We sell servo drives to builders of packaging and assembly machines, and need a matching motor.
It is a 750 W AC servo motor with built-in position feedback, made for us under contract.

1. Output: 2.39 N m continuous at 3000 rpm, 8.4 N m peak, speeds up to 6000 rpm. Our 230 V three-phase drive gives 4.6 A continuous and 16.9 A peak.
2. Mounting: 80 mm square flange, spigot 70 h7 and 3 mm high, four M5 screws on a 90 mm circle, fitted from the motor's side.
3. Shaft: 19 h6, 35 mm long, 6 x 6 mm key, M5 thread in the end.
4. Shaft loads: 490 N radial, 16.5 mm from the mounting face, together with 196 N axial either way. Bearing life 10,000 h at 3000 rpm.
5. Room: 130 mm behind the mounting face, within the flange's square. Connectors may stand 10 mm above one side. Mass up to 3.2 kg.
6. Feedback: absolute, 23 bits within a turn and 16 bits of turns, still right if the shaft is turned with the power off. No upkeep. Error within 2 arc minutes. Supply 5 V, signal RS-485.
7. Neighbouring brakes and contactors give stray fields up to 5 mT, which must not upset the count.
8. Surroundings: 0 to 40 °C, still air, washdown. IP67 with plugs fitted, except where the shaft comes out.
9. Cables unplug at the motor. The power plug takes four 1.2 x 0.6 mm tabs in a row at 3.1 mm; the feedback plug takes five 0.8 mm pins. Each is held by two M2 screws. We will mould the plug shells to suit. Neither may go on the wrong way round, and earth must connect first.
10. Volume: 40,000 a year. This is a mid-priced product: cost matters, but not ahead of life in the machine.

Holding brake and safety cut-off are not needed; the drive covers the latter.

## Design

**2.39 N m from 4.6 A**

The drive fixes the current, so the motor must give 2.39 / 4.6 = 0.52 N m per ampere when hot. The flange fixes the diameter. The M5 screws go in from behind, so the body needs a notch at each corner. With its root concentric with the screw, the notch comes within 39.2 mm of the axis. A 75 mm stator then leaves 1.7 mm of frame there and 2.5 mm at the flats. I stop there, so torque has to come from length and field.

Ferrite magnets, at about 0.4 T remanence against 1.28 T for neodymium, would need a stack of some 165 mm, and only 130 mm is allowed. I take neodymium, 3.1 mm thick at the crown, with 0.8 mm from magnet to iron. That gives 1.28 x 3.1 / (3.1 + 0.84) = 1.0 T at the crown, and I count on 0.95 T as the useful wave.

I choose ten poles and twelve teeth with one coil on each. A winding spread over several teeth needs coil ends of perhaps 20 mm at each end; these stand out 5 mm. With 33 turns a tooth, 132 a phase, and a 52 mm stack, the constant is 2.12 x 132 x 0.933 x 0.95 x 0.047 x 0.052 = 0.61 N m/A cold. Magnets 80 K hotter lose about a tenth, leaving 0.547, or 2.52 N m at 4.6 A. That margin is thin, but 32 turns would give only 2.44 N m, and 16 W of drag at 3000 rpm would use up the 0.05 N m to spare. More turns would help, but the slot holds no more than 33, and back-EMF at 6000 rpm is already 0.61 / 3 x 628 x 1.73 = 221 V from a 230 V drive.

Filling the slot decides how the stator is made. In a one-piece ring the wire nozzle needs a lane about 2 mm wide down each slot. That takes 1 mm from each coil side, whose build averages 3.0 mm, so a third of the turns goes. I therefore make twelve separate T-shaped teeth, wind them in the open, close them round a mandrel and laser-weld them into a ring. They are stamped from 0.5 mm electrical steel that carries bonding varnish. Thinner 0.35 mm sheet would halve the eddy loss but needs 43% more strokes; I stay with 0.5 mm unless the iron loss, still to be worked out, eats the torque margin. Moulded PBT caps and PET liners insulate each tooth.

The rotor is 46 mm in a 47 mm bore. Cogging repeats every 6 degrees (60 times a turn), so I split the core into two packs set 3 degrees apart. At 6000 rpm each 5.7 g magnet pulls outward with 0.0057 x 0.021 x 628² = 47 N. Ten in a row load the 0.2 mm stainless sleeve to 470 / (6.28 x 0.2 x 25.6) = 15 MPa, so it holds them even if the bond fails.

**A housing without draft**

A one-piece cast housing would need about 1.5 degrees of draft over 71 mm, or 1.9 mm a side, and the wall is only 2.5 mm at the flats. So the frame is a sawn 6061 extrusion, bored and milled, between two die-cast A380 brackets. Four M4 x 80 screws clamp all three. At 2 kN each, friction carries 4 x 2000 x 0.15 x 0.039 = 47 N m.

The stator is shrunk into the hot frame with 0.09 mm of interference, of which about 0.03 is left at running temperature. Even if the wall were 1.7 mm all round, the hoop stress of 28 MPa gives 1.25 MPa of grip, and 1.25 x 12,250 mm² x 0.15 x 37.5 mm = 86 N m, ten times the peak.

**Bearings that also serve the encoder**

The bearings sit 74 mm apart. The radial load puts 490 x 97 / 74 = 642 N on the front one and 152 N on the rear. I use a 6004 in front, which lets the 19 mm shaft grow to a 20 mm seat, and a 6202 behind. The encoder has no bearing of its own, so the rear bearing is clamped by a screwed plate, and the front one slides against a wave washer of 105 N, which takes up heat growth.

The C45 shaft is turned and ground. Bending at the front bearing is 490 x 23 / 785 = 14 MPa, and the key's flank in the customer's hub sees about 23 MPa at peak torque.

**Counting turns with the power off**

A battery would need changing. Gears for 65,536 turns mean four 16:1 stages running all the motor's life, in under 12 mm of height. I choose a Wiegand wire over a ring magnet on the shaft: it gives a pulse each half turn at any speed, and the pulse powers one count into memory. A drawn steel cup screens it from stray fields.

The angle comes from a reflective glass disc, read 11 mm off the axis. Left to its 0.2 mm of play, it could sit 0.1 mm off centre, half a degree of error. So the play is there on purpose: the disc is centred by its tracks to 0.003 mm while the shaft turns in its own bearings, then cured in place. That leaves 0.003 / 11 = 0.9 arc minute, and the rest is stored against a master encoder.

**Keeping water out at the sockets**

O-rings on the three round joints are squeezed by 20%. The power socket stands over the one ear on that side that has no tie screw. It is bedded in sealant, and epoxy fills the frame's window beneath it. Its three phase contacts are single stampings that run from the plug to a ring-shaped board, which joins the coils in star, so there are no loose power leads. The earth tab is screwed to bare metal in the frame. The encoder socket is moulded round its pins and bonded into the cover, and a short five-wire lead runs from it to the board.

**Order of assembly and service**

Wind and weld the teeth, shrink the ring in and let it cool. Fit earth contact, socket and board, solder, then pot. Build and balance the rotor, press its bearings on and screw it to the rear bracket. Lay the wave washer in the front bracket, set the frame on it, lower the rotor in on a guide and tighten the tie screws. Fit encoder carrier, hub, disc and board, then the cover. Four screws open the encoder, but a new board needs calibrating again. The power socket and windings are potted and cannot be replaced; that is the price of the seal.

**Against the brief**

- Continuous torque: 2.52 N m calculated against 2.39, before iron and bearing drag. That leaves 0.13 N m, or about 40 W at 3000 rpm, for drag; with more than that it falls short and needs the thinner sheet. To be tested: before release the motor must give 2.39 N m hot at 3000 rpm.
- Peak torque: 16.9 x 0.547 = 9.2 N m before saturation, which may take no more than 9%; to be tested.
- 6000 rpm: the sleeve is strong enough. With 221 V of back-EMF little torque is left there. That is only 4% below the drive's 230 V, so a cold motor on low mains may need the drive to weaken its field. The buyer must say whether it can; to be tested in that state.
- Mounting and shaft sizes: met, 80 mm flange, spigot 69.98 x 3 mm, four holes on 90 mm; shaft 18.99 x 35 mm, 6 x 6 mm key, M5.
- Bearing life: met by calculation. The rear bearing is worst, with 301 N axial and an equivalent load of 552 N, which against a rating of 7.65 kN gives (7650 / 552)³ million turns, about 14,800 h. Grease life is to be tested.
- Axial pull: strength is met, as 196 N is 39 MPa in the hub's M3 screw and the bearing's plate clamps with 1.5 kN. Above 105 N the pull overcomes the washer, and the shaft moves through the rear bearing's play. The disc has a 2 mm gap to its sensor; the reading under this load is to be tested. Sideways, 0.0064 mm of play already makes 2 arc minutes, so the bearing's clearance class must be set first.
- Room: met, 117.3 mm behind the face and 7 mm above the side.
- Mass: met, 2.9 kg.
- Feedback: no battery and no gears, so no upkeep. The sensor reads 23 bits, and the board takes 5 V and answers over RS-485. Error and the 16-bit turn count are to be tested, the latter unpowered and in a 5 mT field.
- Heat: a phase has 17.5 m of 0.75 mm wire, or 0.69 ohm, so copper loss is 3 x 4.6² x 0.69 = 44 W cold, and more when hot, with iron loss on top. Some 0.04 m² of surface at 10 W/m²K sheds only 18 W with the frame at 86 °C, so the flange must carry the rest. The plate this takes must be worked out and agreed with the buyer; to be tested at 40 °C.
- IP67: to be tested. The shaft opening has no lip seal, so it must not face standing liquid. Washdown can still reach the front bearing, which is listed without seals: it must be a 6004-2RS, with a lip seal too if the buyer expects jets there. The bracket's wall in front of the bearing is only 2 mm thick, so the bearing would have to move back to make room for that seal.
- Plugs: met, 1.2 x 0.6 mm tabs at 3.1 mm, 0.8 mm pins, two M2 inserts each. Cut corners key both sockets, and the earth tab stands 1 mm higher than the phases.
- Cost: not costed; prices at 40,000 a year are needed before release.

design.py (build123d, millimetres) builds the pieces and their assembly, and ends with product, the parts list, where each made piece names the folder of its shop programs. Its other words: bodies: what moves as one, the first standing still; joins: how the copies of a body hold; joints: a tree, each at 0 in the pose drawn; cables: drawn only; order: each copy with the way it comes from, and how far; show: about six seconds of the product at work; stands: false if it is held, hung or bolted down; mounted: what a wall, door or bench holds; in_place: wound, tied or threaded where it sits; carries: the load of its use; yearly: how many are made in a year; spec: the ratings, loads, sizes and flows of such a product; drives: what moves each axis; tools: tool points with their payload. Part 1 of 2:

FILE: design.py
"""AC servo motor, 750 W, 230 V, 3000 rpm, 80 mm flange, with a batteryless absolute encoder.

Pieces are drawn as seen from behind: z runs along the shaft from the mounting face to the rear, y is up.
"""
from functools import cache
from math import atan2, cos, degrees, hypot, radians, sin, sqrt, tan

from build123d import *


# ---- Stations along the axis
SHAFT_END, SPIGOT_FACE, FLANGE_BACK, FRAME_END = -35, -3, 8, 79
BRACKET_END, PLATE_END, CAP_END = 86, 95.5, 117.3

# ---- Mounting face: 80 servo flange, spigot 70 h7, four holes for M5 on PCD 90
SQUARE, FLANGE_R, SPIGOT_D = 80, 7, 69.98
MOUNT_PCD, MOUNT_D = 90, 6
SHAFT_HOLE_D = 26.5
POCKET_IN, POCKET_OUT, RIB_W = 25, 33.5, 8
POCKET_DEPTH, POCKET_DRAFT, POCKET_R = 5, 10, 1.8

# ---- Outline of frame, rear bracket and cover
NOTCH, EDGE_R = 26, 3
NOTCH_R = MOUNT_PCD / 2 * cos(radians(45)) - NOTCH      # concentric with the mounting hole
SCREW_X, SCREW_Y = 21.2, 35.7                           # tie screws at +x, cover screws at -x
TIE_SEAT, TIE_LENGTH, TIE_ROOM = 82, 80, 3.9
M4_CLEAR, M3_CLEAR, M2_CLEAR = 4.5, 3.4, 2.2

# ---- Die castings
STOCK, DRAFT_OUT, DRAFT_IN, CAST_R = 0.5, 1.5, 3, 0.6   # machining stock, draft and root radius
LEAD_IN, SLIP, TIGHT = 0.4, 0.04, 0.04                  # chamfers; play and interference on a diameter

# ---- Frame bores, registers and their O-rings
FRAME_RAW_D, FRONT_BORE_D, REAR_BORE_D, FRONT_BORE_END = 72.6, 75.6, 73.6, 12.5
SHRINK = 0.09                                           # 0.03 of it is left at 86 C, which holds 150 N m
FRONT_REGISTER_END, FRONT_REGISTER_ID, FRONT_SEAL_D, FRONT_SEAL_Z = 12, 71.6, 74, 10.2
REAR_REGISTER_END, REAR_REGISTER_ID, REAR_SEAL_D, REAR_SEAL_Z = 75.5, 69.2, 72, 77.2
SEAL_CORD, SEAL_GROOVE = 1, 1.3
COVER_BORE_D, COVER_REGISTER_END, COVER_REGISTER_ID = 72.4, 90, 66.4
COVER_SEAL_D, COVER_SEAL_Z, COVER_CORD, COVER_GROOVE = 70, 88, 1.5, 2

# ---- Bearings (bore, outside, width, inner ring) and their seats
B6004, B6202 = (20, 42, 12, 27), (15, 35, 11, 21.4)
WAVE_Z, FRONT_BEARING_Z, REAR_BEARING_Z = -1, 0.5, 75
FRONT_HUB_D, FRONT_WEB_Z = 46.4, 7
REAR_HUB_D, REAR_WEB_Z, HUB_FACE, HUB_HOLE_D = 42, 83, 88, 26
HUB_END = REAR_BEARING_Z + 0.2                          # even the narrowest ring stands proud, so the retainer clamps it
HUB_PCD, HUB_BOSS_D, RIB_T, RIB_Z = 43, 8, 2.5, 81
RETAINER_T, RETAINER_ID, RETAINER_OD = 3, 30, 41
RETAINER_ANGLES, CARRIER_ANGLES = (60, 180, 300), (0, 120, 240)

# ---- Shaft: 19 h6, key 6 x 6 to DIN 6885 A, M5 centre hole with a protecting cone
SHAFT_D, END_CHAMFER = 18.99, 0.4
CENTRE_D, CENTRE_CONE_D, END_THREAD, END_THREAD_DEPTH, END_DRILL_DEPTH = 9.3, 6.8, 5, 14, 17
KEY_W, KEY_L, KEY_DEPTH, KEY_Z = 6, 24, 3.5, -16.5      # keyway underneath
KEY_SOLD_W, KEYWAY_W = 5.98, 5.96                       # key h9, 5.97 to 6; keyway at the tight end of P9
CORE_SEAT_D, CORE_SEAT_END, SHOULDER_D = 24, 70, 20
COLLAR_D, COLLAR_T = 26, 1                              # the front bearing bears on one side of it and the core on the other
CORE_OVER = 0.03                                        # the knurl's crests stand 0.07 proud of this and bite; the seat is drawn plain
TAIL_D, TAIL_END, TAIL_THREAD_DEPTH, TAIL_DRILL_DEPTH = 9, 94.3, 9, 11.5
DRIVE_PIN_D, DRIVE_PIN_L, DRIVE_PIN_Y, DRIVE_PIN_Z = 2, 5, 2.2, 87.7     # clocks the encoder hub
JOURNAL_OVER, RELIEF_W, RELIEF_DEPTH = 0.01, 1.1, 0.2   # k5, and the wheel's run-out at each shoulder

# ---- Stator: twelve T-shaped teeth, ten poles
TEETH, LAYERS, SHEET = 12, 104, 0.5
STACK_Z, STACK = 14.5, LAYERS * SHEET
STACK_END = STACK_Z + STACK
STATOR_D, STATOR_BORE, FIRST_TOOTH = 75, 47, 96
TOOTH_W, YOKE_Y, TIP_W, TIP_Y, NECK_Y, ROOT_R = 7, 32.3, 10, 23.8, 24.7, 0.7
TONGUE_AT, TONGUE_R, SEAM_R, CLOCK_R = 35.7, 0.8, 0.4, 1  # the joint, the groove for its weld, the groove that clocks the stator
END_LAYERS, STEP = 6, 0.8                               # the end sheets are cut back for the insulator's skirt
SKIRT_L = END_LAYERS * SHEET - 0.2
PEG_X, PEG_Y, PEG_D, PEG_L = 1.7, 34.2, 1.6, 2
LINER_T, LINER_L, LINER_R = 0.35, STACK - 0.4, 0.6      # it laps each skirt by 2.6; drawn to shape, where thinner film would be creased
LINER_FLAP, LINER_END_Y = 2.7, 24
SADDLE_H, CHEEK_H, POST_H, POST_X, LIP_H, LIP_W, WALL_T = 1.2, 2, 5.5, 4.1, 4.6, 11.4, 1
BLOCK_H, BLOCK_R = 3.8, 35.2
COIL_Y, WIRE_D = 25, 0.75                               # 33 turns to a tooth, as many as the slot holds
COIL_STEPS = ((25, 2.4), (27.6, 3.1), (30.2, 3.8))      # where each run of layers begins, and its build
PIN_X, PIN_Y, PIN_D, PIN_L, PIN_Z = 2.4, 33.9, 1, 6.5, 1.4
PIN_HOLE = 0.99                                         # the knurl's crests stand 0.03 proud of the wire and bite; the pin is drawn plain
BOARD_T, RING_OD, RING_ID, RING_HOLE = 1.6, 72.4, 54, 1.3
RING_Z = STACK_END + POST_H
POT_ID, POT_START, POT_STEP, POT_END = 47.6, 8.3, 71.3, 75.2

# ---- Rotor
POLES, SKEW, ROTOR_D, SLEEVE_T = 10, 3, 46, 0.2
SEAT_Y, MAGNET_W, MAGNET_EDGE, NIB_H, BOND = 19.6, 11.6, 1.25, 0.6, 0.1
MAGNET_L = STACK / 2 - 0.4                              # end room, so that a magnet drops in beside its ring on the shortest pack
BALANCE_T, CLOCK_HOLE_D, CLOCK_HOLE_R = 1.5, 3, 15.6

# ---- Power socket: about the middle of its base, x across the motor and y toward the shaft's end
POWER_X, POWER_Z = -13.5, 68
BASE_W, BASE_L, BASE_T, BASE_R, BASE_HOLE_X, BASE_HOLE_Y = 25, 17.5, 3, 0.6, 10, 6.2
BASE_LIP, BEAD = 1.3, 0.8                               # its end wraps the frame's edge; sealant stands round its foot
PLUG_W, PLUG_L, PLUG_H, CONTACT_PITCH = 14, 10.5, 4, 3.1
PLUG_KEY = 2                                            # both front corners are cut, so that the plug goes on one way only
WINDOW_W, WINDOW_L, WINDOW_R, WINDOW_Y, WINDOW_DEPTH = 10, 9.4, 2.6, -2.3, 9
SHROUD_H, SHROUD_T = 2.5, 0.8
SOCKET_SCREW_SEAT, BASE_TAP_DEPTH = 2, 4.5
INSERT_D, INSERT_L, TIP_ROOM_D, TIP_ROOM = 3, 3, 2.5, 1  # M2 inserts for the plugs, and blind room under them for a screw's tip
TAB_W, TAB_T, TAB_POINT, TAB_BEND_R = 1.2, 0.6, 0.3, 0.6  # contacts for 1.2 x 0.6 receptacles
PHASE_TOP, EARTH_TOP = 5.7, 6.7                         # earth makes first and breaks last
BARB_W, LEG_W, LEG_AT, TAIL_W = 1.6, 1, 1, 0.9
MIDDLE_LEG_AT, MIDDLE_TAIL_R = 2.7, 29.8                # V passes over the coil ends to a tail further in, so that the pads stand 2.5 apart
EARTH_X, EARTH_Y, EYE_D, EYE_HOLE, EARTH_POCKET_W, EARTH_SINK, LOCK_T = -5, 4.2, 6.1, 3.2, 6.2, 0.8, 0.4

# ---- Encoder cover
COVER_WALL, COVER_DRAFT = 2.2, 1
CAP_D, CAP_DRAFT, CAP_R, CAP_ROOT_R = 47.8, 2, 2, 1
RECESS_D, RECESS_DEPTH, DIMPLE_D, PIP_D = 25, 0.4, 4, 1.6
BOSS_W, BOSS_Y, BOSS_BLEND, CHANNEL_W, CHANNEL_DEPTH, CHANNEL_R = 14, 27.2, 0.6, 15, 3, 0.8
INSERT_X, INSERT_Z, INSERT_Y = 3.8, 114.5, 26.8
SIGNAL_W, SIGNAL_L, SIGNAL_H, SIGNAL_Z, SIGNAL_Y = 7.6, 9, 6.2, 107.5, 26
SIGNAL_PINS = ((-2, 1), (-1, -1), (0, 1), (1, -1), (2, 1))      # 5 V, S+, 0 V, S-, shield
SIGNAL_PIN_D, SIGNAL_PIN_TOP, SIGNAL_FLOOR, SIGNAL_TAIL = 0.8, 5.5, 1, 1.5
SIGNAL_COLLAR_D, SIGNAL_COLLAR_T, CUP_D, CUP_BORE, CUP_DEPTH, CUP_END = 1.4, 0.5, 1.1, 0.6, 1.6, -3.3
BUSH_D, WASHER_T = 5.5, 0.5
EAR_CORES = ((14.2, 36.8, 3), (23.2, 30.6, 2.2))        # x, y, diameter

# ---- Encoder
HUB_D, HUB_FLANGE_D, HUB_PILOT_D, HUB_FLANGE_Z = 18, 21, 15, 95
HUB_SLOT_W, HUB_SLOT_DEPTH = 2.1, 3
DISC_D, DISC_T, DISC_Z = 27, 1, 97
DISC_BORE = HUB_PILOT_D + 0.2                           # room to centre the disc by its tracks; the pilot doesn't locate it
COUNT_MAGNET = (12, 7, 3)
CARRIER_D, CARRIER_WALL, CARRIER_FLOOR, PILOT_L = 36.6, 1.5, 2, 1.6
CARRIER_ROOT_R = 0.9                                    # half the wall at its root; the foot outside stays square, as seat and parting line
POST_PCD, POST_D, POST_PILOT, POST_ANGLES = 33.6, 4.6, 1.8, (30, 150, 270)
ENCODER_Z, ENCODER_D, BOARD_HOLE = 101, 39, 2.4
DOWEL_D, DOWEL_HOLE, DOWEL_POST_D, DOWEL_ANGLES = 1.5, 1.55, 3, (205, 335)     # they locate the board, which fits one way only
SENSOR_Y, HEADER_Y = 11, -9.5
LOOP_R, LOOP_Y, LOOP_Z, LOOP_RISE = 6.5, 4, 110, 2.5
SHIELD_D, SHIELD_T, SHIELD_H, SHIELD_R, SHIELD_HOLE = 41.6, 0.8, 14.5, 3.2, 7.5    # the cover's register is 2 in before the rim meets the board


def slope(angle):
    return tan(radians(angle))


def polar(r, angle):
    return r * cos(radians(angle)), r * sin(radians(angle))


def quarters(x, y):
    """The point and its three images a quarter turn apart."""
    return [(x, y), (-y, x), (-x, -y), (y, -x)]


def level(z):
    return Plane.XY.offset(z)


def shape(*corners):
    """A flat outline through corners (x, y) or (x, y, radius)."""
    points = [c[:2] for c in corners]
    area = sum(a[0] * b[1] - b[0] * a[1] for a, b in zip(points, points[1:] + points[:1]))
    with BuildSketch() as flat:
        Polygon(*(points if area > 0 else points[::-1]), align=None)
        for x, y, radius in (c for c in corners if len(c) == 3):
            fillet(flat.vertices().sort_by_distance((x, y, 0))[0], radius)
    return flat.sketch


def section(*corners):
    """Half a section (radius, z), to be revolved about z."""
    return Plane.XZ * shape(*corners)


TIE_SPOTS, COVER_SPOTS = quarters(SCREW_X, SCREW_Y), quarters(-SCREW_X, SCREW_Y)
MOUNT_SPOTS = quarters(*polar(MOUNT_PCD / 2, 45))
SOCKET_SCREWS = [(way * BASE_HOLE_X, -way * BASE_HOLE_Y) for way in (1, -1)]
PLUG_SCREWS = [(way * BASE_HOLE_X, way * BASE_HOLE_Y) for way in (1, -1)]
CONTACT_XS = [(1.5 - k) * CONTACT_PITCH for k in range(4)]      # U, V, W, earth
PIN_R, PIN_END = hypot(PIN_X, PIN_Y), STACK_END + PIN_Z + PIN_L
TAIL_SPOTS = {phase: (POWER_X + x, sqrt(r ** 2 - (POWER_X + x) ** 2))     # where the phase contacts pass the board
              for phase, x, r in zip("UVW", CONTACT_XS, (PIN_R, MIDDLE_TAIL_R, PIN_R))}
SOCKET_SEAT = Plane((POWER_X, SQUARE / 2, POWER_Z), x_dir=(1, 0, 0), z_dir=(0, 1, 0))
EDGE_X = EDGE_R - NOTCH - POWER_X                       # where the frame's round edge begins under the socket
TOOTH_ANGLES = [FIRST_TOOTH + 360 / TEETH * k for k in range(TEETH)]
FRONT_BEARING_END, REAR_BEARING_END = FRONT_BEARING_Z + B6004[2], REAR_BEARING_Z + B6202[2]
CORE_Z = FRONT_BEARING_END + COLLAR_T + BALANCE_T       # the core is built from the collar, so that its error in length goes to the rear, where 3.5 is free
CAP_INSIDE = CAP_END - COVER_WALL


def body_outline():
    """The square with a notch at each corner for the mounting screws."""
    corners = []
    for (a, b, c) in zip(quarters(SQUARE / 2, NOTCH), quarters(NOTCH, NOTCH), quarters(NOTCH, SQUARE / 2)):
        corners += [(*a, EDGE_R), (*b, NOTCH_R), (*c, EDGE_R)]
    return shape(*corners)


def tie_room():
    """The room round a tie screw's head, open to the outside."""
    left, reach = SCREW_X - TIE_ROOM, 12
    low = SCREW_Y - TIE_ROOM * slope(35)
    return shape((left, low + reach), (left, low, TIE_ROOM), (left + reach, low - reach * slope(20)), (left + reach, low + reach))


def register(face, end, d, seal_d, seal_z, groove):
    """The turned contour of a register with its O-ring groove, from its root on a face to its end."""
    way = 1 if end > face else -1
    near, far = seal_z - way * groove / 2, seal_z + way * groove / 2
    return [(d / 2, face), (d / 2, near), (seal_d / 2, near), (seal_d / 2, far), (d / 2, far),
            (d / 2, end - way * LEAD_IN), (d / 2 - LEAD_IN, end)]


# ---------------------------------------------------------------- housing

def arc_pocket():
    """One of the four pockets in the spigot's face, between two diagonal ribs."""
    mouth, floor = SPIGOT_FACE - 2 * STOCK, SPIGOT_FACE + POCKET_DEPTH
    grow, shrink = 2 * STOCK * slope(POCKET_DRAFT), POCKET_DEPTH * slope(POCKET_DRAFT)
    with BuildPart() as pocket:
        revolve(section((POCKET_IN - grow, mouth), (POCKET_OUT + grow, mouth), (POCKET_OUT - shrink, floor, POCKET_R),
                        (POCKET_IN + shrink, floor, POCKET_R)).rotate(Axis.Z, 45), Axis.Z, 90)
        rib = shape((grow - RIB_W / 2, mouth), (RIB_W / 2 - grow, mouth), (RIB_W / 2 + shrink, floor), (-RIB_W / 2 - shrink, floor))
        for angle in (45, -45):
            extrude((Plane.XZ * rib).rotate(Axis.Z, angle), amount=SQUARE / 2, both=True, mode=Mode.SUBTRACT)
        ends = pocket.faces().filter_by(GeomType.PLANE).filter_by(Axis.Z, reverse=True)
        fillet([edge for end in ends for edge in end.edges() if edge.center().Z > mouth + 0.1], 0.8)
    return pocket.part


def front_casting():
    """The front bracket as it leaves the die, parted at the flange's front edge."""
    nose, back = SPIGOT_FACE - STOCK, FLANGE_BACK + STOCK
    rim = FRONT_REGISTER_END + STOCK
    with BuildPart() as casting:
        with BuildSketch(level(-STOCK)):
            RectangleRounded(SQUARE, SQUARE, FLANGE_R)
        extrude(amount=back + STOCK, taper=DRAFT_OUT)
        # spigot in front; register and bearing hub behind
        spigot, outer = SPIGOT_D / 2 + STOCK, FRONT_BORE_D / 2 + STOCK
        revolve(section((0, nose), (spigot, nose), (spigot + 0.2, -STOCK), (0, -STOCK)), Axis.Z)
        revolve(section((0, back), (outer + 0.2, back), (outer, rim), (0, rim)), Axis.Z)
        # room for the coil ends
        lean = (rim - FRONT_WEB_Z) * slope(DRAFT_IN)
        revolve(section((FRONT_HUB_D / 2, rim), (FRONT_HUB_D / 2 + lean, FRONT_WEB_Z, 1.5), (FRONT_REGISTER_ID / 2 - lean, FRONT_WEB_Z, 1.5),
                        (FRONT_REGISTER_ID / 2, rim)), Axis.Z, mode=Mode.SUBTRACT)
        # cored bearing seat and shaft hole
        seat, hole, floor = B6004[1] / 2 - 0.25, SHAFT_HOLE_D / 2 - 0.4, WAVE_Z + STOCK
        revolve(section((0, nose), (hole - 0.2, nose), (hole, floor), (seat - 0.6, floor, 0.8), (seat, rim), (0, rim)), Axis.Z, mode=Mode.SUBTRACT)
        with PolarLocations(0, 4):
            add(arc_pocket(), mode=Mode.SUBTRACT)
    return casting.part


def front_face_contour():
    r = SPIGOT_D / 2
    return [(SHAFT_HOLE_D / 2, SPIGOT_FACE), (r - LEAD_IN, SPIGOT_FACE), (r, SPIGOT_FACE + LEAD_IN), (r, 0), (SQUARE, 0)]


def front_seat_contour():
    r = (B6004[1] + 0.02) / 2                           # G6: the outer ring slides
    return [(r + LEAD_IN, FRONT_REGISTER_END), (r, FRONT_REGISTER_END - LEAD_IN), (r, WAVE_Z), (SHAFT_HOLE_D / 2, WAVE_Z)]


def make_front_bracket():
    far = 20
    with BuildPart() as bracket:
        add(front_casting())
        revolve(section((SHAFT_HOLE_D / 2, -far), *front_face_contour(), (SQUARE, -far)), Axis.Z, mode=Mode.SUBTRACT)
        rim = register(FLANGE_BACK, FRONT_REGISTER_END, FRONT_BORE_D - SLIP, FRONT_SEAL_D, FRONT_SEAL_Z, SEAL_GROOVE)
        revolve(section((SQUARE, FLANGE_BACK), *rim, *front_seat_contour(),
                        (SHAFT_HOLE_D / 2, -far), (0, -far), (0, far), (SQUARE, far)), Axis.Z, mode=Mode.SUBTRACT)
        with Locations(Plane.YX):
            with Locations(*[(y, x) for x, y in MOUNT_SPOTS]):
                CounterSinkHole(MOUNT_D / 2, MOUNT_D / 2 + 0.3, counter_sink_angle=90)
        with Locations(*TIE_SPOTS):
            Hole(2)                                     # M4
    return bracket.part


def frame_contour():
    """The bore from the front end to the rear: register, stator seat with its shoulder, register."""
    front, seat, rear = FRONT_BORE_D / 2, STATOR_D / 2, REAR_BORE_D / 2
    return [(front + 0.3, FLANGE_BACK), (front, FLANGE_BACK + 0.8), (front, FRONT_BORE_END), (seat, FRONT_BORE_END + 0.8),
            (seat, STACK_END), (rear, STACK_END), (rear, FRAME_END - 0.8), (rear + 0.3, FRAME_END)]


def window(grow=0.0):
    """The frame's window for the three phase contacts, larger by so much all round"""
    with BuildSketch() as outline:
        with Locations((CONTACT_XS[1], WINDOW_Y)):
            RectangleRounded(WINDOW_W + 2 * grow, WINDOW_L + 2 * grow, WINDOW_R + grow)
    return outline.sketch


def make_frame():
    with BuildPart() as frame:
        with BuildSketch(level(FLANGE_BACK)):
            add(body_outline())
            with Locations(*TIE_SPOTS):
                Circle(M4_CLEAR / 2, mode=Mode.SUBTRACT)
        extrude(amount=FRAME_END - FLANGE_BACK)
        revolve(section((0, FLANGE_BACK), *frame_contour(), (0, FRAME_END)), Axis.Z, mode=Mode.SUBTRACT)
        extrude(SOCKET_SEAT * window(), amount=-WINDOW_DEPTH, mode=Mode.SUBTRACT)
        # a bare pocket that clocks the earth contact, and M3 for its screw, both within the socket's seal
        with BuildSketch(SOCKET_SEAT):
            SlotCenterPoint((EARTH_X, EARTH_Y / 2), (EARTH_X, EARTH_Y), EARTH_POCKET_W)
        extrude(amount=-EARTH_SINK, mode=Mode.SUBTRACT)
        with Locations(SOCKET_SEAT):
            with Locations((EARTH_X, EARTH_Y)):
                Hole(1.5, WINDOW_DEPTH)
            # M2 for the socket: the outer hole is blind, the inner one is shut by its screw's locker and by the resin
            with Locations(*SOCKET_SCREWS):
                Hole(1, BASE_TAP_DEPTH)
                Hole(0.8, BASE_TAP_DEPTH + 1.5)
            with Locations(*PLUG_SCREWS):
                Hole(TIP_ROOM_D / 2, TIP_ROOM)
    return frame.part


def hub_outline(grow=0.0):
    """The rear bearing's hub with six screw bosses."""
    with BuildSketch() as hub:
        Circle(REAR_HUB_D / 2 + grow)
        with PolarLocations(HUB_PCD / 2, 6):
            Circle(HUB_BOSS_D / 2 + grow)
        fillet(hub.vertices().filter_by(lambda v: hypot(v.X, v.Y) < REAR_HUB_D / 2 + grow + 0.01), 2)
    return hub.sketch


def rear_casting():
    """The rear bracket as it leaves the die, parted at the plate's front edge."""
    front, back = FRAME_END - STOCK, BRACKET_END + STOCK
    nose, rim, hub_nose = REAR_REGISTER_END - STOCK, COVER_REGISTER_END + STOCK, HUB_END - STOCK
    inner, outer = REAR_REGISTER_ID / 2, REAR_BORE_D / 2 + STOCK
    lean = (REAR_WEB_Z - nose) * slope(DRAFT_IN)
    with BuildPart() as casting:
        extrude(level(front) * body_outline(), amount=back - front, taper=DRAFT_OUT)
        for turn in range(0, 360, 90):
            extrude(level(TIE_SEAT).rotated((0, 0, turn)) * tie_room(), amount=back - TIE_SEAT, taper=-DRAFT_IN, mode=Mode.SUBTRACT)
        # register for the frame
        revolve(section((0, nose), (outer, nose), (outer + 0.2, front), (0, front)), Axis.Z)
        revolve(section((0, nose), (inner, nose), (inner - lean, REAR_WEB_Z, 1.5), (0, REAR_WEB_Z)), Axis.Z, mode=Mode.SUBTRACT)
        # register for the cover
        outer = COVER_BORE_D / 2 + STOCK
        revolve(section((0, BRACKET_END), (outer + 0.2, BRACKET_END), (outer, rim), (0, rim)), Axis.Z)
        revolve(section((0, BRACKET_END), (COVER_REGISTER_ID / 2 - 0.3, BRACKET_END, CAST_R), (COVER_REGISTER_ID / 2, rim), (0, rim)), Axis.Z, mode=Mode.SUBTRACT)
        # bearing hub and ribs
        depth = REAR_WEB_Z - hub_nose
        hub = hub_outline(depth * slope(DRAFT_IN) / 2)
        add(Pos(0, 0, REAR_WEB_Z) * Rot(180, 0, 0) * extrude(hub, amount=depth, taper=DRAFT_IN, mode=Mode.PRIVATE))
        extrude(level(BRACKET_END) * hub, amount=HUB_FACE + STOCK - BRACKET_END, taper=DRAFT_IN)
        webs = casting.faces().filter_by(Plane.XY).filter_by_position(Axis.Z, REAR_WEB_Z, BRACKET_END)
        fillet([edge for web in webs for root in web.inner_wires() for edge in root.edges()], CAST_R)
        with BuildSketch(level(REAR_WEB_Z)):
            with PolarLocations((HUB_PCD / 2 + inner + 1) / 2, 6):
                Rectangle(inner + 1 - HUB_PCD / 2, RIB_T)
        extrude(amount=RIB_Z - REAR_WEB_Z, taper=5)
        # cored bearing seat and shaft hole
        seat, hole, floor = B6202[1] / 2 - 0.25, HUB_HOLE_D / 2 - 0.3, REAR_BEARING_END - STOCK
        revolve(section((0, hub_nose), (seat, hub_nose), (seat - 0.55, floor, 0.8), (hole, floor), (hole - 0.2, HUB_FACE + STOCK), (0, HUB_FACE + STOCK)), Axis.Z, mode=Mode.SUBTRACT)
    return casting.part


def rear_seat_contour():
    r = (B6202[1] + 0.01) / 2                           # H6
    return [(r + LEAD_IN, HUB_END), (r, HUB_END + LEAD_IN), (r, REAR_BEARING_END), (HUB_HOLE_D / 2, REAR_BEARING_END)]


def make_rear_bracket():
    near, far, mid = 70, 95, COVER_REGISTER_ID / 2 - 0.3
    with BuildPart() as bracket:
        add(rear_casting())
        rim = register(FRAME_END, REAR_REGISTER_END, REAR_BORE_D - SLIP, REAR_SEAL_D, REAR_SEAL_Z, SEAL_GROOVE)
        revolve(section((SQUARE, FRAME_END), *rim, (mid, REAR_REGISTER_END), (mid, HUB_END), *rear_seat_contour(),
                        (HUB_HOLE_D / 2, far), (0, far), (0, near), (SQUARE, near)), Axis.Z, mode=Mode.SUBTRACT)
        rim = register(BRACKET_END, COVER_REGISTER_END, COVER_BORE_D - 0.2, COVER_SEAL_D, COVER_SEAL_Z, COVER_GROOVE)
        revolve(section((SQUARE, BRACKET_END), *rim, (mid, COVER_REGISTER_END), (mid, HUB_FACE), (0, HUB_FACE), (0, far), (SQUARE, far)), Axis.Z, mode=Mode.SUBTRACT)
        with Locations(level(HUB_FACE)):
            with Locations(*TIE_SPOTS):
                Hole(M4_CLEAR / 2)
            with Locations(*COVER_SPOTS):
                Hole(2)                                 # M4
            with Locations(*[polar(HUB_PCD / 2, a) for a in RETAINER_ANGLES]):
                Hole(M3_CLEAR / 2)
            with Locations(*[polar(HUB_PCD / 2, a) for a in CARRIER_ANGLES]):
                Hole(1.5)                               # M3
    return bracket.part


def cover_outside():
    """Plate, cap and socket boss as one solid."""
    root, top = CAP_D / 2, CAP_D / 2 - (CAP_END - PLATE_END) * slope(CAP_DRAFT)
    floor, recess = PLATE_END - CHANNEL_DEPTH, CAP_END - RECESS_DEPTH
    with BuildPart() as skin:
        extrude(level(BRACKET_END) * body_outline(), amount=PLATE_END - BRACKET_END, taper=COVER_DRAFT)
        fillet(skin.edges().group_by(Axis.Z)[-1], 0.5)
        revolve(section((0, PLATE_END - 1), (root + 3, PLATE_END - 1), (root + 3, PLATE_END), (root, PLATE_END, CAP_ROOT_R), (top, CAP_END, CAP_R),
                        (RECESS_D / 2, CAP_END), (RECESS_D / 2 - 0.1, recess), (DIMPLE_D / 2, recess), (DIMPLE_D / 2 - 0.5, recess - 0.4),
                        (PIP_D / 2 + 0.05, recess - 0.4), (PIP_D / 2, CAP_END), (0, CAP_END)), Axis.Z)
        # channel for the encoder plug, with a rounded rim
        rim = CHANNEL_W / 2
        flank = [(rim - 0.3, floor, CHANNEL_R), (rim, PLATE_END, CHANNEL_R), (rim + 2, PLATE_END), (rim + 2, PLATE_END + 1)]
        with BuildSketch(Plane.XZ.offset(-BOSS_Y)):
            add(shape(*flank, *[(-c[0], *c[1:]) for c in flank[::-1]]))
        extrude(amount=-SQUARE / 2, mode=Mode.SUBTRACT)
        # boss for the encoder socket
        with BuildPart():
            with BuildSketch(level(floor)):
                add(shape((-BOSS_W / 2, 17), (BOSS_W / 2, 17), (BOSS_W / 2, BOSS_Y, 1.2), (-BOSS_W / 2, BOSS_Y, 1.2)))
            boss = extrude(amount=CAP_END - 0.3 - floor, taper=COVER_DRAFT)
            fillet(boss.edges().group_by(Axis.Z)[-1].sort_by(Axis.Y)[1:], BOSS_BLEND)
    return skin.part


def cover_inside():
    """The room under the cover, with the cores that keep its walls even"""
    under, bore = PLATE_END - COVER_WALL, COVER_BORE_D / 2
    root = CAP_D / 2 - COVER_WALL + 0.1
    top = root - (CAP_INSIDE - under) * slope(CAP_DRAFT)
    with BuildPart() as room:
        revolve(section((0, BRACKET_END), (bore + 0.5, BRACKET_END), (bore, BRACKET_END + 0.9), (bore - 0.07, under, 1), (root, under, 2),
                        (top, CAP_INSIDE, 0.5), (0, CAP_INSIDE)), Axis.Z)
        with BuildSketch(level(under)):
            with Locations((0, BOSS_Y - COVER_WALL + 8)):
                RectangleRounded(CHANNEL_W + 2 * COVER_WALL, 16, 2)
        extrude(amount=-CHANNEL_DEPTH + 0.1, taper=3, mode=Mode.SUBTRACT)
        with BuildSketch(level(under - 1)):
            with Locations((0, BOSS_Y - 2.6 - 4)):
                RectangleRounded(BOSS_W - 2 * COVER_WALL, 8, 1)
        extrude(amount=SIGNAL_Z + 4.2 - under + 1, taper=COVER_DRAFT)
        with BuildSketch(level(BRACKET_END)):
            for x, y, d in EAR_CORES:
                with Locations(*quarters(x, y), *quarters(-x, y)):
                    Circle(d / 2)
            with Locations(*TIE_SPOTS):
                Circle(2.6)
        extrude(amount=under - BRACKET_END, taper=COVER_DRAFT)
        for turn in range(0, 360, 90):
            extrude(level(BRACKET_END).rotated((0, 0, turn)) * tie_room(), amount=0.5)
    return room.part


def bush_pins(face):
    """The halves of the four bushes' holes that open at this face of the plate."""
    with BuildPart() as pins:
        with BuildSketch(level(face)):
            with Locations(*COVER_SPOTS):
                Circle(BUSH_D / 2)
        extrude(amount=(BRACKET_END + PLATE_END) / 2 - face, taper=0.55)
    return pins.part


def cover_ports():
    """The socket's seat and the holes for two inserts, all formed from above."""
    seat = Plane((0, SIGNAL_Y, SIGNAL_Z), x_dir=(1, 0, 0), z_dir=(0, 1, 0))
    with BuildPart() as ports:
        with BuildSketch(seat):
            RectangleRounded(SIGNAL_W + 0.2, SIGNAL_L + 0.2, 0.9)
        extrude(amount=3, taper=-COVER_DRAFT)
        with BuildSketch(seat):
            RectangleRounded(SIGNAL_W - 1.2, SIGNAL_L - 2.8, 0.9)
        extrude(amount=-2.2, taper=COVER_DRAFT)
        with BuildSketch(Plane((0, INSERT_Y - 4, INSERT_Z), x_dir=(1, 0, 0), z_dir=(0, 1, 0))):
            with GridLocations(2 * INSERT_X, 1, 2, 1):
                Circle(INSERT_D / 2)
        extrude(amount=SIGNAL_Y + 7 - INSERT_Y)
    return ports.part


def make_encoder_cover():
    with BuildPart() as cover:
        add(cover_outside())
        add(cover_inside(), mode=Mode.SUBTRACT)
        add(cover_ports(), mode=Mode.SUBTRACT)
        for face in (BRACKET_END, PLATE_END):
            add(bush_pins(face), mode=Mode.SUBTRACT)
    return cover.part


def make_cover_bush():
    """Takes the screw's load off the plastic; knurled round its middle"""
    return ring(BUSH_D, M4_CLEAR, PLATE_END - BRACKET_END)


def retainer_outline():
    with BuildSketch() as plate:
        Circle(RETAINER_OD / 2)
        with Locations(*[polar(HUB_PCD / 2, a) for a in RETAINER_ANGLES]):
            Circle(HUB_BOSS_D / 2)
        fillet(plate.vertices().filter_by(lambda v: hypot(v.X, v.Y) < RETAINER_OD / 2 + 0.01), 3)
    return plate.sketch


def make_bearing_retainer():
    """Clamps the rear bearing's outer ring with 1.5 kN (screws at 0.3 N m), so that the encoder's gap stays put"""
    with BuildPart() as retainer:
        extrude(retainer_outline(), amount=RETAINER_T)
        Hole(RETAINER_ID / 2)
        with Locations(*[polar(HUB_PCD / 2, a) for a in RETAINER_ANGLES]):
            Hole(1.5)                                   # M3
    return retainer.part


# ---------------------------------------------------------------- stator

def tooth_outline(end=False):
    half, side, back = 180 / TEETH, TOOTH_W / 2, (STATOR_D + SHRINK) / 2
    slot = ((12, YOKE_Y), (side, YOKE_Y, ROOT_R), (side, NECK_Y, ROOT_R), (TIP_W / 2, TIP_Y, 0.3), (TIP_W / 2, 20), (12, 20))
    if end:
        slot = ((12, YOKE_Y + STEP), (side - STEP, YOKE_Y + STEP, ROOT_R), (side - STEP, 20), (12, 20))
    with BuildSketch() as tooth:
        add(shape((0, 0), polar(STATOR_D, 90 - half), polar(STATOR_D, 90 + half)))
        Circle(back, mode=Mode.INTERSECT)
        Circle(STATOR_BORE / 2, mode=Mode.SUBTRACT)
        for way in (1, -1):
            add(shape(*[(way * c[0], *c[1:]) for c in slot]), mode=Mode.SUBTRACT)
        with Locations(polar(TONGUE_AT, 90 + half)):
            Circle(TONGUE_R)
        with Locations(polar(TONGUE_AT, 90 - half)):
            Circle(TONGUE_R + 0.02, mode=Mode.SUBTRACT)
        with Locations(polar(back, 90 - half), polar(back, 90 + half)):
            Circle(SEAM_R, mode=Mode.SUBTRACT)
        with Locations((0, back)):
            Circle(CLOCK_R, mode=Mode.SUBTRACT)
    return tooth.sketch


def make_stator_lamination(end=False):
    with BuildPart() as lamination:
        extrude(tooth_outline(end), amount=SHEET)
        with Locations((PEG_X, PEG_Y), (-PEG_X, PEG_Y)):
            Hole(PEG_D / 2)
    return lamination.part


def make_stator_end_lamination():
    return make_stator_lamination(end=True)


def slot_edge(y):
    """The point at y that lies just inside the tooth's half of the slot."""
    return y * slope(180 / TEETH) - 0.02, y


@cache
def make_insulator():
    """Caps one end of a tooth: a closed saddle for the wire, a lip inside, a cheek and a pin block outside, and two skirts that reach under the liners."""
    side, flank, yoke = TOOTH_W / 2 + LINER_T, TOOTH_W / 2 - STEP + 0.02, YOKE_Y + STEP - 0.02
    reach = slot_edge(YOKE_Y)[0] - 0.05
    skirt = ((flank, COIL_Y - WALL_T), (TOOTH_W / 2, COIL_Y - WALL_T), (TOOTH_W / 2, YOKE_Y, ROOT_R), (reach, YOKE_Y), (reach, yoke), (flank, yoke, ROOT_R))
    with BuildPart() as insulator:
        with BuildSketch(Plane.XZ.offset(-COIL_Y + WALL_T / 2)):
            add(shape((-side, 0), (side, 0), (side, SADDLE_H, 1), (-side, SADDLE_H, 1)))
        extrude(amount=COIL_Y - YOKE_Y - WALL_T)
        with BuildSketch():
            with Locations((0, COIL_Y - WALL_T / 2)):
                Rectangle(LIP_W, WALL_T)
        extrude(amount=LIP_H, taper=0.6)
        with BuildSketch():
            Circle(BLOCK_R)
            with Locations((0, YOKE_Y + 2)):
                Rectangle(2 * POST_X, 4, mode=Mode.INTERSECT)
        extrude(amount=BLOCK_H, taper=0.6)
        with BuildSketch():                             # the cheek is low, so that the phase contacts pass over it
            with Locations((0, YOKE_Y + WALL_T / 2)):
                Rectangle(2 * reach, WALL_T)
        extrude(amount=CHEEK_H, taper=0.6)
        with BuildSketch():                             # two posts carry the connection board
            with Locations(*[(way * POST_X, YOKE_Y + WALL_T / 2 + 0.1) for way in (1, -1)]):
                Rectangle(WALL_T, WALL_T + 0.2)
        extrude(amount=POST_H, taper=0.6)
        with BuildSketch():
            for way in (1, -1):
                add(shape(*[(way * c[0], *c[1:]) for c in skirt]))
        extrude(amount=-SKIRT_L)
        with BuildSketch():
            with Locations((PEG_X, PEG_Y), (-PEG_X, PEG_Y)):
                Circle(PEG_D / 2 - 0.05)
        extrude(amount=-PEG_L, taper=2)
        with BuildSketch(level(PIN_Z)):
            with Locations((PIN_X, PIN_Y), (-PIN_X, PIN_Y)):
                Circle(PIN_HOLE / 2)
        extrude(amount=BLOCK_H - PIN_Z, mode=Mode.SUBTRACT)
    return insulator.part


def liner_corners():
    """The liner's outer face: over the tooth's tip, up its side, along the yoke, and back down the middle of the slot."""
    x = TOOTH_W / 2
    dx, dy = polar(LINER_FLAP, degrees(atan2(TIP_Y - NECK_Y, TIP_W / 2 - x)))
    return [(x + dx, NECK_Y + dy), (x, NECK_Y, ROOT_R), (x, YOKE_Y, ROOT_R), (*slot_edge(YOKE_Y), LINER_R), slot_edge(LINER_END_Y)]


def liner_outline():
    outer = liner_corners()
    ways = [(Vector(b[:2]) - Vector(a[:2])).normalized() for a, b in zip(outer, outer[1:])]
    normals = [Vector(way.Y, -way.X) for way in ways]
    inner = []
    for corner, a, b in zip(outer, normals[:1] + normals, normals + normals[-1:]):
        spot = Vector(corner[:2]) + (a + b) * (LINER_T / (1 + a.dot(b)))
        inner.append((spot.X, spot.Y, *[radius - LINER_T for radius in corner[2:]]))
    return shape(*outer, *inner[::-1])


def make_slot_liner():
    """Drawn about the middle of the stack. Its long flap is held open for winding, and then closes over the coil to part it from its neighbour."""
    with BuildPart() as liner:
        extrude(liner_outline(), amount=LINER_L / 2, both=True)
    return liner.part


@cache
def make_coil():
    """One tooth's winding, about the middle of the stack, with both ends wrapped round their pins. Its turns are one body"""
    wide, long, back = TOOTH_W + 2 * LINER_T, STACK + 2 * SADDLE_H, YOKE_Y - LINER_T
    wrap = STACK / 2 + BLOCK_H
    with BuildPart() as coil:
        for start, build in COIL_STEPS:
            with BuildSketch(Plane.XZ.offset(-start)):
                RectangleRounded(wide + 2 * build, long + 2 * build, 1 + build)
                RectangleRounded(wide, long, 1, mode=Mode.SUBTRACT)
            extrude(amount=start - back)
        chamfer([*coil.edges().group_by(Axis.Y)[0], *coil.edges().group_by(Axis.Y)[-1]], 0.3)
        with BuildSketch(level(wrap)):
            with Locations((PIN_X, PIN_Y), (-PIN_X, PIN_Y)):
                Circle(PIN_D / 2 + WIRE_D - 0.1)
                with Locations((0, -1.6)):
                    Rectangle(WIRE_D, 3)
                Circle(PIN_D / 2 + 0.02, mode=Mode.SUBTRACT)
        extrude(amount=WIRE_D)
    return coil.part


def pin_contour():
    r, point = PIN_D / 2, 0.15
    return [(0, 0), (r - point, 0), (r, 2 * point), (r, PIN_L - 2 * point), (r - point, PIN_L), (0, PIN_L)]


def make_terminal_pin():
    with BuildPart() as pin:
        revolve(section(*pin_contour()), Axis.Z)
    return pin.part


def pin_spots():
    """For each tooth in turn, its two terminal pins, counter-clockwise."""
    off = degrees(atan2(PIN_X, PIN_Y))
    return [(PIN_R, angle + way * off) for angle in TOOTH_ANGLES for way in (-1, 1)]


def ring_outline():
    with BuildSketch() as outline:
        Circle(RING_OD / 2)
        Circle(RING_ID / 2, mode=Mode.SUBTRACT)
    return outline.sketch


def make_connection_board():
    """Joins four coils in series for each phase, and the phases in star."""
    with BuildPart() as board:
        extrude(ring_outline(), amount=BOARD_T)
        with Locations(*[polar(*spot) for spot in pin_spots()], *TAIL_SPOTS.values()):
            Hole(RING_HOLE / 2)
    return board.part


def tooth_places():
    return [Pos(0, 0, STACK_Z + STACK / 2) * Rot(0, 0, angle - 90) for angle in TOOTH_ANGLES]


ENDS = (Rot(0, 180, 0) * Pos(0, 0, STACK / 2), Pos(0, 0, STACK / 2))    # front and rear insulator on a tooth


def make_front_potting():
    """Resin round the front coil ends. What runs on through the slots is left out"""
    wall = BLOCK_R + 0.15
    with BuildPart() as resin:
        revolve(section((POT_ID / 2, POT_START), (wall - 0.8, POT_START), (wall, STACK_Z - BLOCK_H - 0.2), (wall, FRONT_BORE_END + 1),
                        (STATOR_D / 2 - 0.02, FRONT_BORE_END + 1), (STATOR_D / 2 - 0.02, STACK_Z), (POT_ID / 2, STACK_Z)), Axis.Z)
        add([place * ENDS[0] * make_insulator() for place in tooth_places()], mode=Mode.SUBTRACT)
        add([place * make_coil() for place in tooth_places()], mode=Mode.SUBTRACT)
    return resin.solids().sort_by(SortBy.VOLUME)[-1]


def make_rear_potting():
    """Resin round the rear coil ends, the board and every soldered joint. Frame and socket are its mould, with one plug that draws to the rear.
    It fills the window and backs the phase contacts; what creeps on round the earth screw is left out"""
    wall, step = REAR_BORE_D / 2 - 0.02, RING_ID / 2 - 0.8
    with BuildPart() as resin:
        extrude(SOCKET_SEAT * window(-0.02), amount=-WINDOW_DEPTH)
        add(SOCKET_SEAT * shroud(), mode=Mode.SUBTRACT)
        extrude(SOCKET_SEAT * (window() - window(-0.5)), amount=-SHROUD_H, mode=Mode.SUBTRACT)
        with BuildSketch(level(STACK_END)):
            Circle(STATOR_D / 2 + 0.1)
        extrude(amount=-STACK, mode=Mode.SUBTRACT)
        revolve(section((POT_ID / 2, STACK_END), (wall, STACK_END), (wall, POT_END), (step, POT_END), (step, POT_STEP), (POT_ID / 2, POT_STEP)), Axis.Z)
        add([place * ENDS[1] * make_insulator() for place in tooth_places()], mode=Mode.SUBTRACT)
        add([place * make_coil() for place in tooth_places()], mode=Mode.SUBTRACT)
        extrude(level(RING_Z) * ring_outline(), amount=BOARD_T, mode=Mode.SUBTRACT)
        with BuildSketch(level(STACK_END + BLOCK_H)):
            with Locations(*[polar(*spot) for spot in pin_spots()]):
                Circle(PIN_D / 2 + 0.04)
        extrude(amount=PIN_Z + PIN_L - BLOCK_H, mode=Mode.SUBTRACT)
        add([SOCKET_SEAT.location * contact_place(phase) * make_power_contact(phase) for phase in TAIL_SPOTS], mode=Mode.SUBTRACT)
    return resin.solids().sort_by(SortBy.VOLUME)[-1]


# ---------------------------------------------------------------- rotor

def shaft_contour():
    """Radius and z from the output end to the tail."""
    out, front, seat = SHAFT_D / 2, (B6004[0] + JOURNAL_OVER) / 2, (CORE_SEAT_D + CORE_OVER) / 2
    rear, tail, collar = (B6202[0] + JOURNAL_OVER) / 2, (TAIL_D - 0.01) / 2, FRONT_BEARING_END + COLLAR_T
    return [(out - END_CHAMFER, SHAFT_END), (out, SHAFT_END + END_CHAMFER), (out, FRONT_BEARING_Z), (front, FRONT_BEARING_Z + 1), (front, FRONT_BEARING_END),
            (COLLAR_D / 2, FRONT_BEARING_END), (COLLAR_D / 2, collar), (seat, collar), (seat, CORE_SEAT_END - 0.8), (seat - 0.3, CORE_SEAT_END),
            (SHOULDER_D / 2, CORE_SEAT_END), (SHOULDER_D / 2, REAR_BEARING_Z), (rear, REAR_BEARING_Z), (rear, REAR_BEARING_END - 0.8),
            (rear - 0.3, REAR_BEARING_END - 0.2), (tail, REAR_BEARING_END - 0.2), (tail, TAIL_END - LEAD_IN), (tail - LEAD_IN, TAIL_END)]


RELIEFS = ((B6004[0] / 2, FRONT_BEARING_END - RELIEF_W), (B6202[0] / 2, REAR_BEARING_Z))


def make_shaft():
    cone = SHAFT_END + (CENTRE_D - CENTRE_CONE_D) / 2 / slope(59)
    neck = cone + (CENTRE_CONE_D - END_THREAD) / 2 / slope(30)
    end, tail = SHAFT_END + END_DRILL_DEPTH, TAIL_END - TAIL_DRILL_DEPTH
    with BuildPart() as shaft:
        revolve(section((0, end + 2.1 / slope(59)), (2.1, end), (2.1, SHAFT_END + END_THREAD_DEPTH), (END_THREAD / 2, SHAFT_END + END_THREAD_DEPTH),
                        (END_THREAD / 2, neck), (CENTRE_CONE_D / 2, cone), (CENTRE_D / 2, SHAFT_END), *shaft_contour(),
                        (2, TAIL_END), (1.5, TAIL_END - 0.5 / slope(30)), (1.5, TAIL_END - TAIL_THREAD_DEPTH), (1.25, TAIL_END - TAIL_THREAD_DEPTH),
                        (1.25, tail), (0, tail - 1.25 / slope(59))), Axis.Z)
        for r, z in RELIEFS:
            revolve(section((r - RELIEF_DEPTH, z), (r + 1, z), (r + 1, z + RELIEF_W), (r - RELIEF_DEPTH, z + RELIEF_W)), Axis.Z, mode=Mode.SUBTRACT)
        with BuildSketch(Plane.XZ.offset(SHAFT_D / 2 - KEY_DEPTH)):
            with Locations((0, KEY_Z)):
                SlotOverall(KEY_L, KEYWAY_W, rotation=90)
        extrude(amount=KEY_DEPTH, mode=Mode.SUBTRACT)
        with BuildSketch(Plane.XZ.offset(DRIVE_PIN_Y)):
            with Locations((0, DRIVE_PIN_Z)):
                Circle(DRIVE_PIN_D / 2)
        extrude(amount=TAIL_D / 2, mode=Mode.SUBTRACT)
    return shaft.part


def make_key():
    with BuildPart() as key:
        with BuildSketch():
            SlotOverall(KEY_L - 0.1, KEY_SOLD_W, rotation=90)
        extrude(amount=KEY_W)
        chamfer(key.edges().filter_by(Plane.XY), 0.4)
    return key.part


def rotor_outline():
    """Ten flat seats, with a nib between each two that places the magnets"""
    x, corners = MAGNET_W / 2 + 0.1, []
    for k in range(POLES):
        a = radians(360 / POLES * k)
        for u, v in ((x, SEAT_Y + NIB_H), (x, SEAT_Y), (-x, SEAT_Y), (-x, SEAT_Y + NIB_H)):
            corners.append((u * cos(a) - v * sin(a), u * sin(a) + v * cos(a), 0.25))
    return shape(*corners)


CLOCK_SPOTS = [polar(CLOCK_HOLE_R, angle + SKEW / 2) for angle in (90, 270)]


def make_rotor_lamination():
    """Two holes lie half the skew off a pole: a pack that is turned over on the same two pins stands skewed to the other"""
    with BuildPart() as lamination:
        extrude(rotor_outline(), amount=SHEET)
        Hole(CORE_SEAT_D / 2)
        with Locations(*CLOCK_SPOTS):
            Hole(CLOCK_HOLE_D / 2)
    return lamination.part


def make_magnet():
    """Loaf-shaped, thin at its edges for a smooth field"""
    x, edge, crown = MAGNET_W / 2, SEAT_Y + MAGNET_EDGE, ROTOR_D / 2 - SLEEVE_T - BOND
    with BuildPart() as magnet:
        with BuildSketch():
            with BuildLine():
                Polyline((-x, edge), (-x, SEAT_Y + 0.2), (0.2 - x, SEAT_Y), (x - 0.2, SEAT_Y), (x, SEAT_Y + 0.2), (x, edge))
                ThreePointArc((x, edge), (0, crown), (-x, edge))
            make_face()
        extrude(amount=MAGNET_L)
    return magnet.part


def ring(outside, bore, length):
    with BuildPart() as part:
        with BuildSketch():
            Circle(outside / 2)
            Circle(bore / 2, mode=Mode.SUBTRACT)
        extrude(amount=length)
    return part.part


BALANCE_D, BALANCE_BORE = ROTOR_D - 2 * (SLEEVE_T + BOND), CORE_SEAT_D + 0.25     # it passes over the knurl


def make_balance_ring():
    """Closes the core's end; drilled as needed when the rotor is balanced"""
    return ring(BALANCE_D, BALANCE_BORE, BALANCE_T)


def make_magnet_sleeve():
    """Keeps the magnets on at 6000 rpm"""
    return ring(ROTOR_D, ROTOR_D - 2 * SLEEVE_T, STACK + 2 * BALANCE_T)


def make_inner_ring(bore, outside, width, inner):
    with BuildPart() as part:
        add(ring(inner, bore, width))
        with Locations((0, 0, width / 2)):
            Torus((bore + outside) / 4, 0.14 * (outside - bore) + 0.03, mode=Mode.SUBTRACT)
        chamfer(part.edges().filter_by(GeomType.CIRCLE).filter_by(lambda e: abs(e.radius - bore / 2) < 0.01), 0.6)
    return part.part


def make_outer_ring(bore, outside, width, inner):
    with BuildPart() as part:
        add(ring(outside, inner + 0.6, width))
        with Locations((0, 0, width / 2)):
            Torus((bore + outside) / 4, 0.14 * (outside - bore))
        chamfer(part.edges().filter_by(GeomType.CIRCLE).group_by(SortBy.RADIUS)[-1], 0.6)
    return part.part


def make_wave_washer():
    """Three waves, 3 high when free; it preloads both bearings with 105 N"""
    t, height = 0.5, FRONT_BEARING_Z - WAVE_Z + 0.2
    rims = [Edge.make_spline([Vector(*polar(r, a), (height - t) * (1 + cos(radians(3 * a))) / 2) for a in range(0, 360, 10)], periodic=True) for r in (17, 20.4)]
    with BuildPart() as washer:
        add(Solid.extrude(Face.make_surface_from_curves(*rims), (0, 0, t)))
    return washer.part

# ---------------------------------------------------------------- encoder

def hub_contour():
    """Outside, from the bearing's inner ring to the end."""
    top = DISC_Z + DISC_T
    return [(HUB_D / 2, REAR_BEARING_END), (HUB_D / 2, HUB_FLANGE_Z), (HUB_FLANGE_D / 2, HUB_FLANGE_Z), (HUB_FLANGE_D / 2, DISC_Z),
            (HUB_PILOT_D / 2, DISC_Z), (HUB_PILOT_D / 2, top - 0.3), (HUB_PILOT_D / 2 - 0.3, top)]


def make_encoder_hub():
    cup, bore, floor = COUNT_MAGNET[0] / 2 + 0.03, TAIL_D / 2 + 0.01, TAIL_END + 0.3
    with BuildPart() as hub:
        revolve(section(*hub_contour(), (cup, DISC_Z + DISC_T), (cup, DISC_Z), (M3_CLEAR / 2, DISC_Z), (M3_CLEAR / 2, floor), (bore, floor),
                        (bore, REAR_BEARING_END + LEAD_IN), (bore + LEAD_IN, REAR_BEARING_END)), Axis.Z)
        with BuildSketch(level(REAR_BEARING_END)):
            Rectangle(HUB_SLOT_W, HUB_FLANGE_D)
        extrude(amount=HUB_SLOT_DEPTH, mode=Mode.SUBTRACT)
    return hub.part


DOWEL_SPOTS = [polar(POST_PCD / 2, angle) for angle in DOWEL_ANGLES]


def make_encoder_carrier():
    """A cup round the code disc, piloted in the rear bracket's bore, with three posts and two dowels for the board."""
    height = ENCODER_Z - HUB_FACE
    with BuildPart() as carrier:
        with BuildSketch():
            Circle(CARRIER_D / 2)
        extrude(amount=height - 1.5, taper=1)
        with BuildSketch(level(CARRIER_FLOOR)):
            Circle(CARRIER_D / 2 - CARRIER_WALL - 0.3)
        extrude(amount=height, taper=-1, mode=Mode.SUBTRACT)
        fillet(carrier.faces().filter_by(Plane.XY).sort_by(Axis.Z)[1].edges(), CARRIER_ROOT_R)
        with BuildSketch():
            with PolarLocations(HUB_PCD / 2 - 2.5, 3, CARRIER_ANGLES[0]):
                SlotCenterToCenter(5, HUB_BOSS_D - 0.4)
        extrude(amount=CARRIER_FLOOR, taper=1)
        with BuildSketch():
            with Locations(*[polar(POST_PCD / 2, a) for a in POST_ANGLES]):
                Circle(POST_D / 2 + 0.15)
            with Locations(*DOWEL_SPOTS):
                Circle(DOWEL_POST_D / 2 + 0.15)
        extrude(amount=height, taper=0.7)
        r, top = DOWEL_D / 2, height + BOARD_T + LEAD_IN
        for spot in DOWEL_SPOTS:
            add(Pos(*spot) * revolve(section((0, height), (r, height), (r, top - LEAD_IN), (r - 0.3, top), (0, top)), Axis.Z, mode=Mode.PRIVATE))
        pilot = (HUB_HOLE_D - 0.1) / 2
        revolve(section((0, 0), (pilot, 0), (pilot, LEAD_IN - PILOT_L), (pilot - LEAD_IN, -PILOT_L), (0, -PILOT_L)), Axis.Z)
        with BuildSketch(level(-PILOT_L)):
            Circle(pilot - CARRIER_WALL)
        extrude(amount=PILOT_L + CARRIER_FLOOR, taper=-1, mode=Mode.SUBTRACT)
        with Locations(*[polar(HUB_PCD / 2, a) for a in CARRIER_ANGLES]):
            Hole(M3_CLEAR / 2)
        with BuildSketch(level(height)):
            with Locations(*[polar(POST_PCD / 2, a) for a in POST_ANGLES]):
                Circle(POST_PILOT / 2 + 0.02)
        extrude(amount=-10, taper=0.6, mode=Mode.SUBTRACT)
    return carrier.part


def make_encoder_board():
    with BuildPart() as board:
        with BuildSketch():
            Circle(ENCODER_D / 2)
        extrude(amount=BOARD_T)
        with Locations(*[polar(POST_PCD / 2, a) for a in POST_ANGLES]):
            Hole(BOARD_HOLE / 2)
        with Locations(*DOWEL_SPOTS):
            Hole(DOWEL_HOLE / 2)
    return board.part


def block(length, width, height):
    with BuildPart() as part:
        with BuildSketch():
            RectangleRounded(length, width, 0.3)
        extrude(amount=height)
    return part.part


def make_wiegand_sensor():
    """A bistable wire in a coil, between two ferrite beads."""
    with BuildPart() as sensor:
        add(block(15, 6, 1))
        with Locations((6, 0, 2.75), (-6, 0, 2.75)):
            Box(3, 5.4, 4.5)
        with Locations((0, 0, 3)):
            Cylinder(1.9, 10, rotation=(0, 90, 0))
    return sensor.part


def make_lead_header():
    """Five ways at 1 mm, top entry, keyed by a slot."""
    with BuildPart() as header:
        add(block(7, 2.9, 4.2))
        with BuildSketch(level(4.2)):
            Rectangle(6, 1.9)
            with Locations((0, 1)):
                Rectangle(1.1, 1)
        extrude(amount=-3, mode=Mode.SUBTRACT)
    return header.part


def make_lead_plug():
    with BuildPart() as plug:
        with BuildSketch():
            Rectangle(6.04, 1.94)
            with Locations((0, 1)):
                Rectangle(1, 0.8)
        extrude(amount=3.1)
        with Locations((0, 0, 3.1)):
            add(block(7, 2.8, 1.6))
    return plug.part


def make_magnetic_shield():
    """A drawn cup, open toward the bracket, with a hole for the encoder lead. Its bottom is at z = 0."""
    r, t = SHIELD_D / 2, SHIELD_T
    with BuildPart() as shield:
        revolve(section((0, 0), (r, 0, SHIELD_R), (r, -SHIELD_H), (r - t, -SHIELD_H), (r - t, -t, SHIELD_R - t), (0, -t)), Axis.Z)
        with BuildSketch(Plane.XZ):
            with Locations((0, SIGNAL_Z - CAP_INSIDE)):
                Circle(SHIELD_HOLE / 2)
        extrude(amount=-SHIELD_D, mode=Mode.SUBTRACT)
    return shield.part


# ---------------------------------------------------------------- sockets, drawn with z along their contacts

def base_outline(grow=0.0):
    with BuildSketch() as outline:
        RectangleRounded(BASE_W + 2 * grow, BASE_L + 2 * grow, BASE_R + grow)
    return outline.sketch


def shroud():
    """Pilots the socket in the frame's window, and stands between the phase contacts and its wall"""
    with BuildPart() as wall:
        extrude(window(-0.1), amount=-SHROUD_H, taper=1)
        extrude(window(-0.15 - SHROUD_T), amount=-SHROUD_H, taper=-1, mode=Mode.SUBTRACT)
    return wall.part


def make_power_socket():
    top, x, y = BASE_T + PLUG_H, (PLUG_W + 0.1) / 2, (PLUG_L + 0.1) / 2
    row, end, earth = 3.05, 5.6, CONTACT_XS[3]
    with BuildPart() as socket:
        extrude(base_outline(), amount=BASE_T, taper=1)
        # the lip over the frame's round edge
        extrude(base_outline(), amount=-BASE_LIP, taper=1)
        frame = shape((EDGE_X - EDGE_R, 0, EDGE_R), (BASE_W, 0), (BASE_W, -2 * EDGE_R), (EDGE_X - EDGE_R, -2 * EDGE_R))
        extrude(Plane.XZ * frame, amount=BASE_L, both=True, mode=Mode.SUBTRACT)
        add(shroud())
        keyed = shape((-x, -y, BASE_R), (x, -y, BASE_R), (x, y - PLUG_KEY), (x - PLUG_KEY, y), (PLUG_KEY - x, y), (-x, y - PLUG_KEY))
        extrude(level(BASE_T) * keyed, amount=PLUG_H, taper=1)
        # two rows of pockets, with the four contact cells between them
        with BuildSketch(level(top)):
            with GridLocations(CONTACT_PITCH, 2 * row, 3, 2):
                RectangleRounded(2.1, 2.4, 0.3)
            with Locations((end, -row), (-end, -row)):
                RectangleRounded(1.1, 2.4, 0.3)
            with Locations((end, row - 0.55), (-end, row - 0.55)):
                RectangleRounded(1.1, 1.3, 0.3)
            with Locations(*[(u, 0) for u in CONTACT_XS]):
                Circle(1.1)
        extrude(amount=-PLUG_H, taper=0.6, mode=Mode.SUBTRACT)
        # tight slots for the phase contacts; a slot with a lead-in for the earth contact, and room over its screw
        with BuildSketch():
            with Locations(*[(u, 0) for u in CONTACT_XS[:3]]):
                Rectangle(TAB_T - 0.02, BARB_W - TIGHT)
            with Locations((earth, 0)):
                Rectangle(TAB_T + 0.1, TAB_W + 0.1)
        extrude(amount=BASE_T, mode=Mode.SUBTRACT)
        with BuildSketch():
            with Locations((earth, 0)):
                Rectangle(TAB_T + 1.2, TAB_W + 1.2)
        extrude(amount=0.9, taper=30, mode=Mode.SUBTRACT)
        r = EARTH_POCKET_W / 2
        add(Pos(EARTH_X, EARTH_Y) * revolve(section((0, 0), (r, 0), (r - 0.2, 0.9), (r / 2, 2.1), (0, 2.1)), Axis.Z, mode=Mode.PRIVATE), mode=Mode.SUBTRACT)
        with Locations(level(BASE_T)):
            with Locations(*SOCKET_SCREWS):
                CounterBoreHole(M2_CLEAR / 2, 1.85, BASE_T - SOCKET_SCREW_SEAT)
            with Locations(*PLUG_SCREWS):
                Hole(INSERT_D / 2)
    return socket.part


def make_socket_sealant():
    """The bead that the screws press out round the base. The film under the base is left out"""
    with BuildPart() as bead:
        extrude(base_outline(BEAD), amount=BEAD)
        fillet(bead.edges().group_by(Axis.Z)[-1], BEAD - 0.1)
        extrude(base_outline(), amount=BEAD, mode=Mode.SUBTRACT)
        split(bisect_by=Plane.YZ.offset(EDGE_X))
        revolve(bead.faces().group_by(Axis.X)[0], Axis((EDGE_X, 0, -EDGE_R), (0, -1, 0)), 50)
    return bead.part


def tab_point(end):
    """The pointed end of a tab that runs along y, from its right edge to its left."""
    x = TAB_W / 2
    return [(x, end - 2 * TAB_POINT), (x - TAB_POINT, end), (TAB_POINT - x, end), (-x, end - 2 * TAB_POINT)]
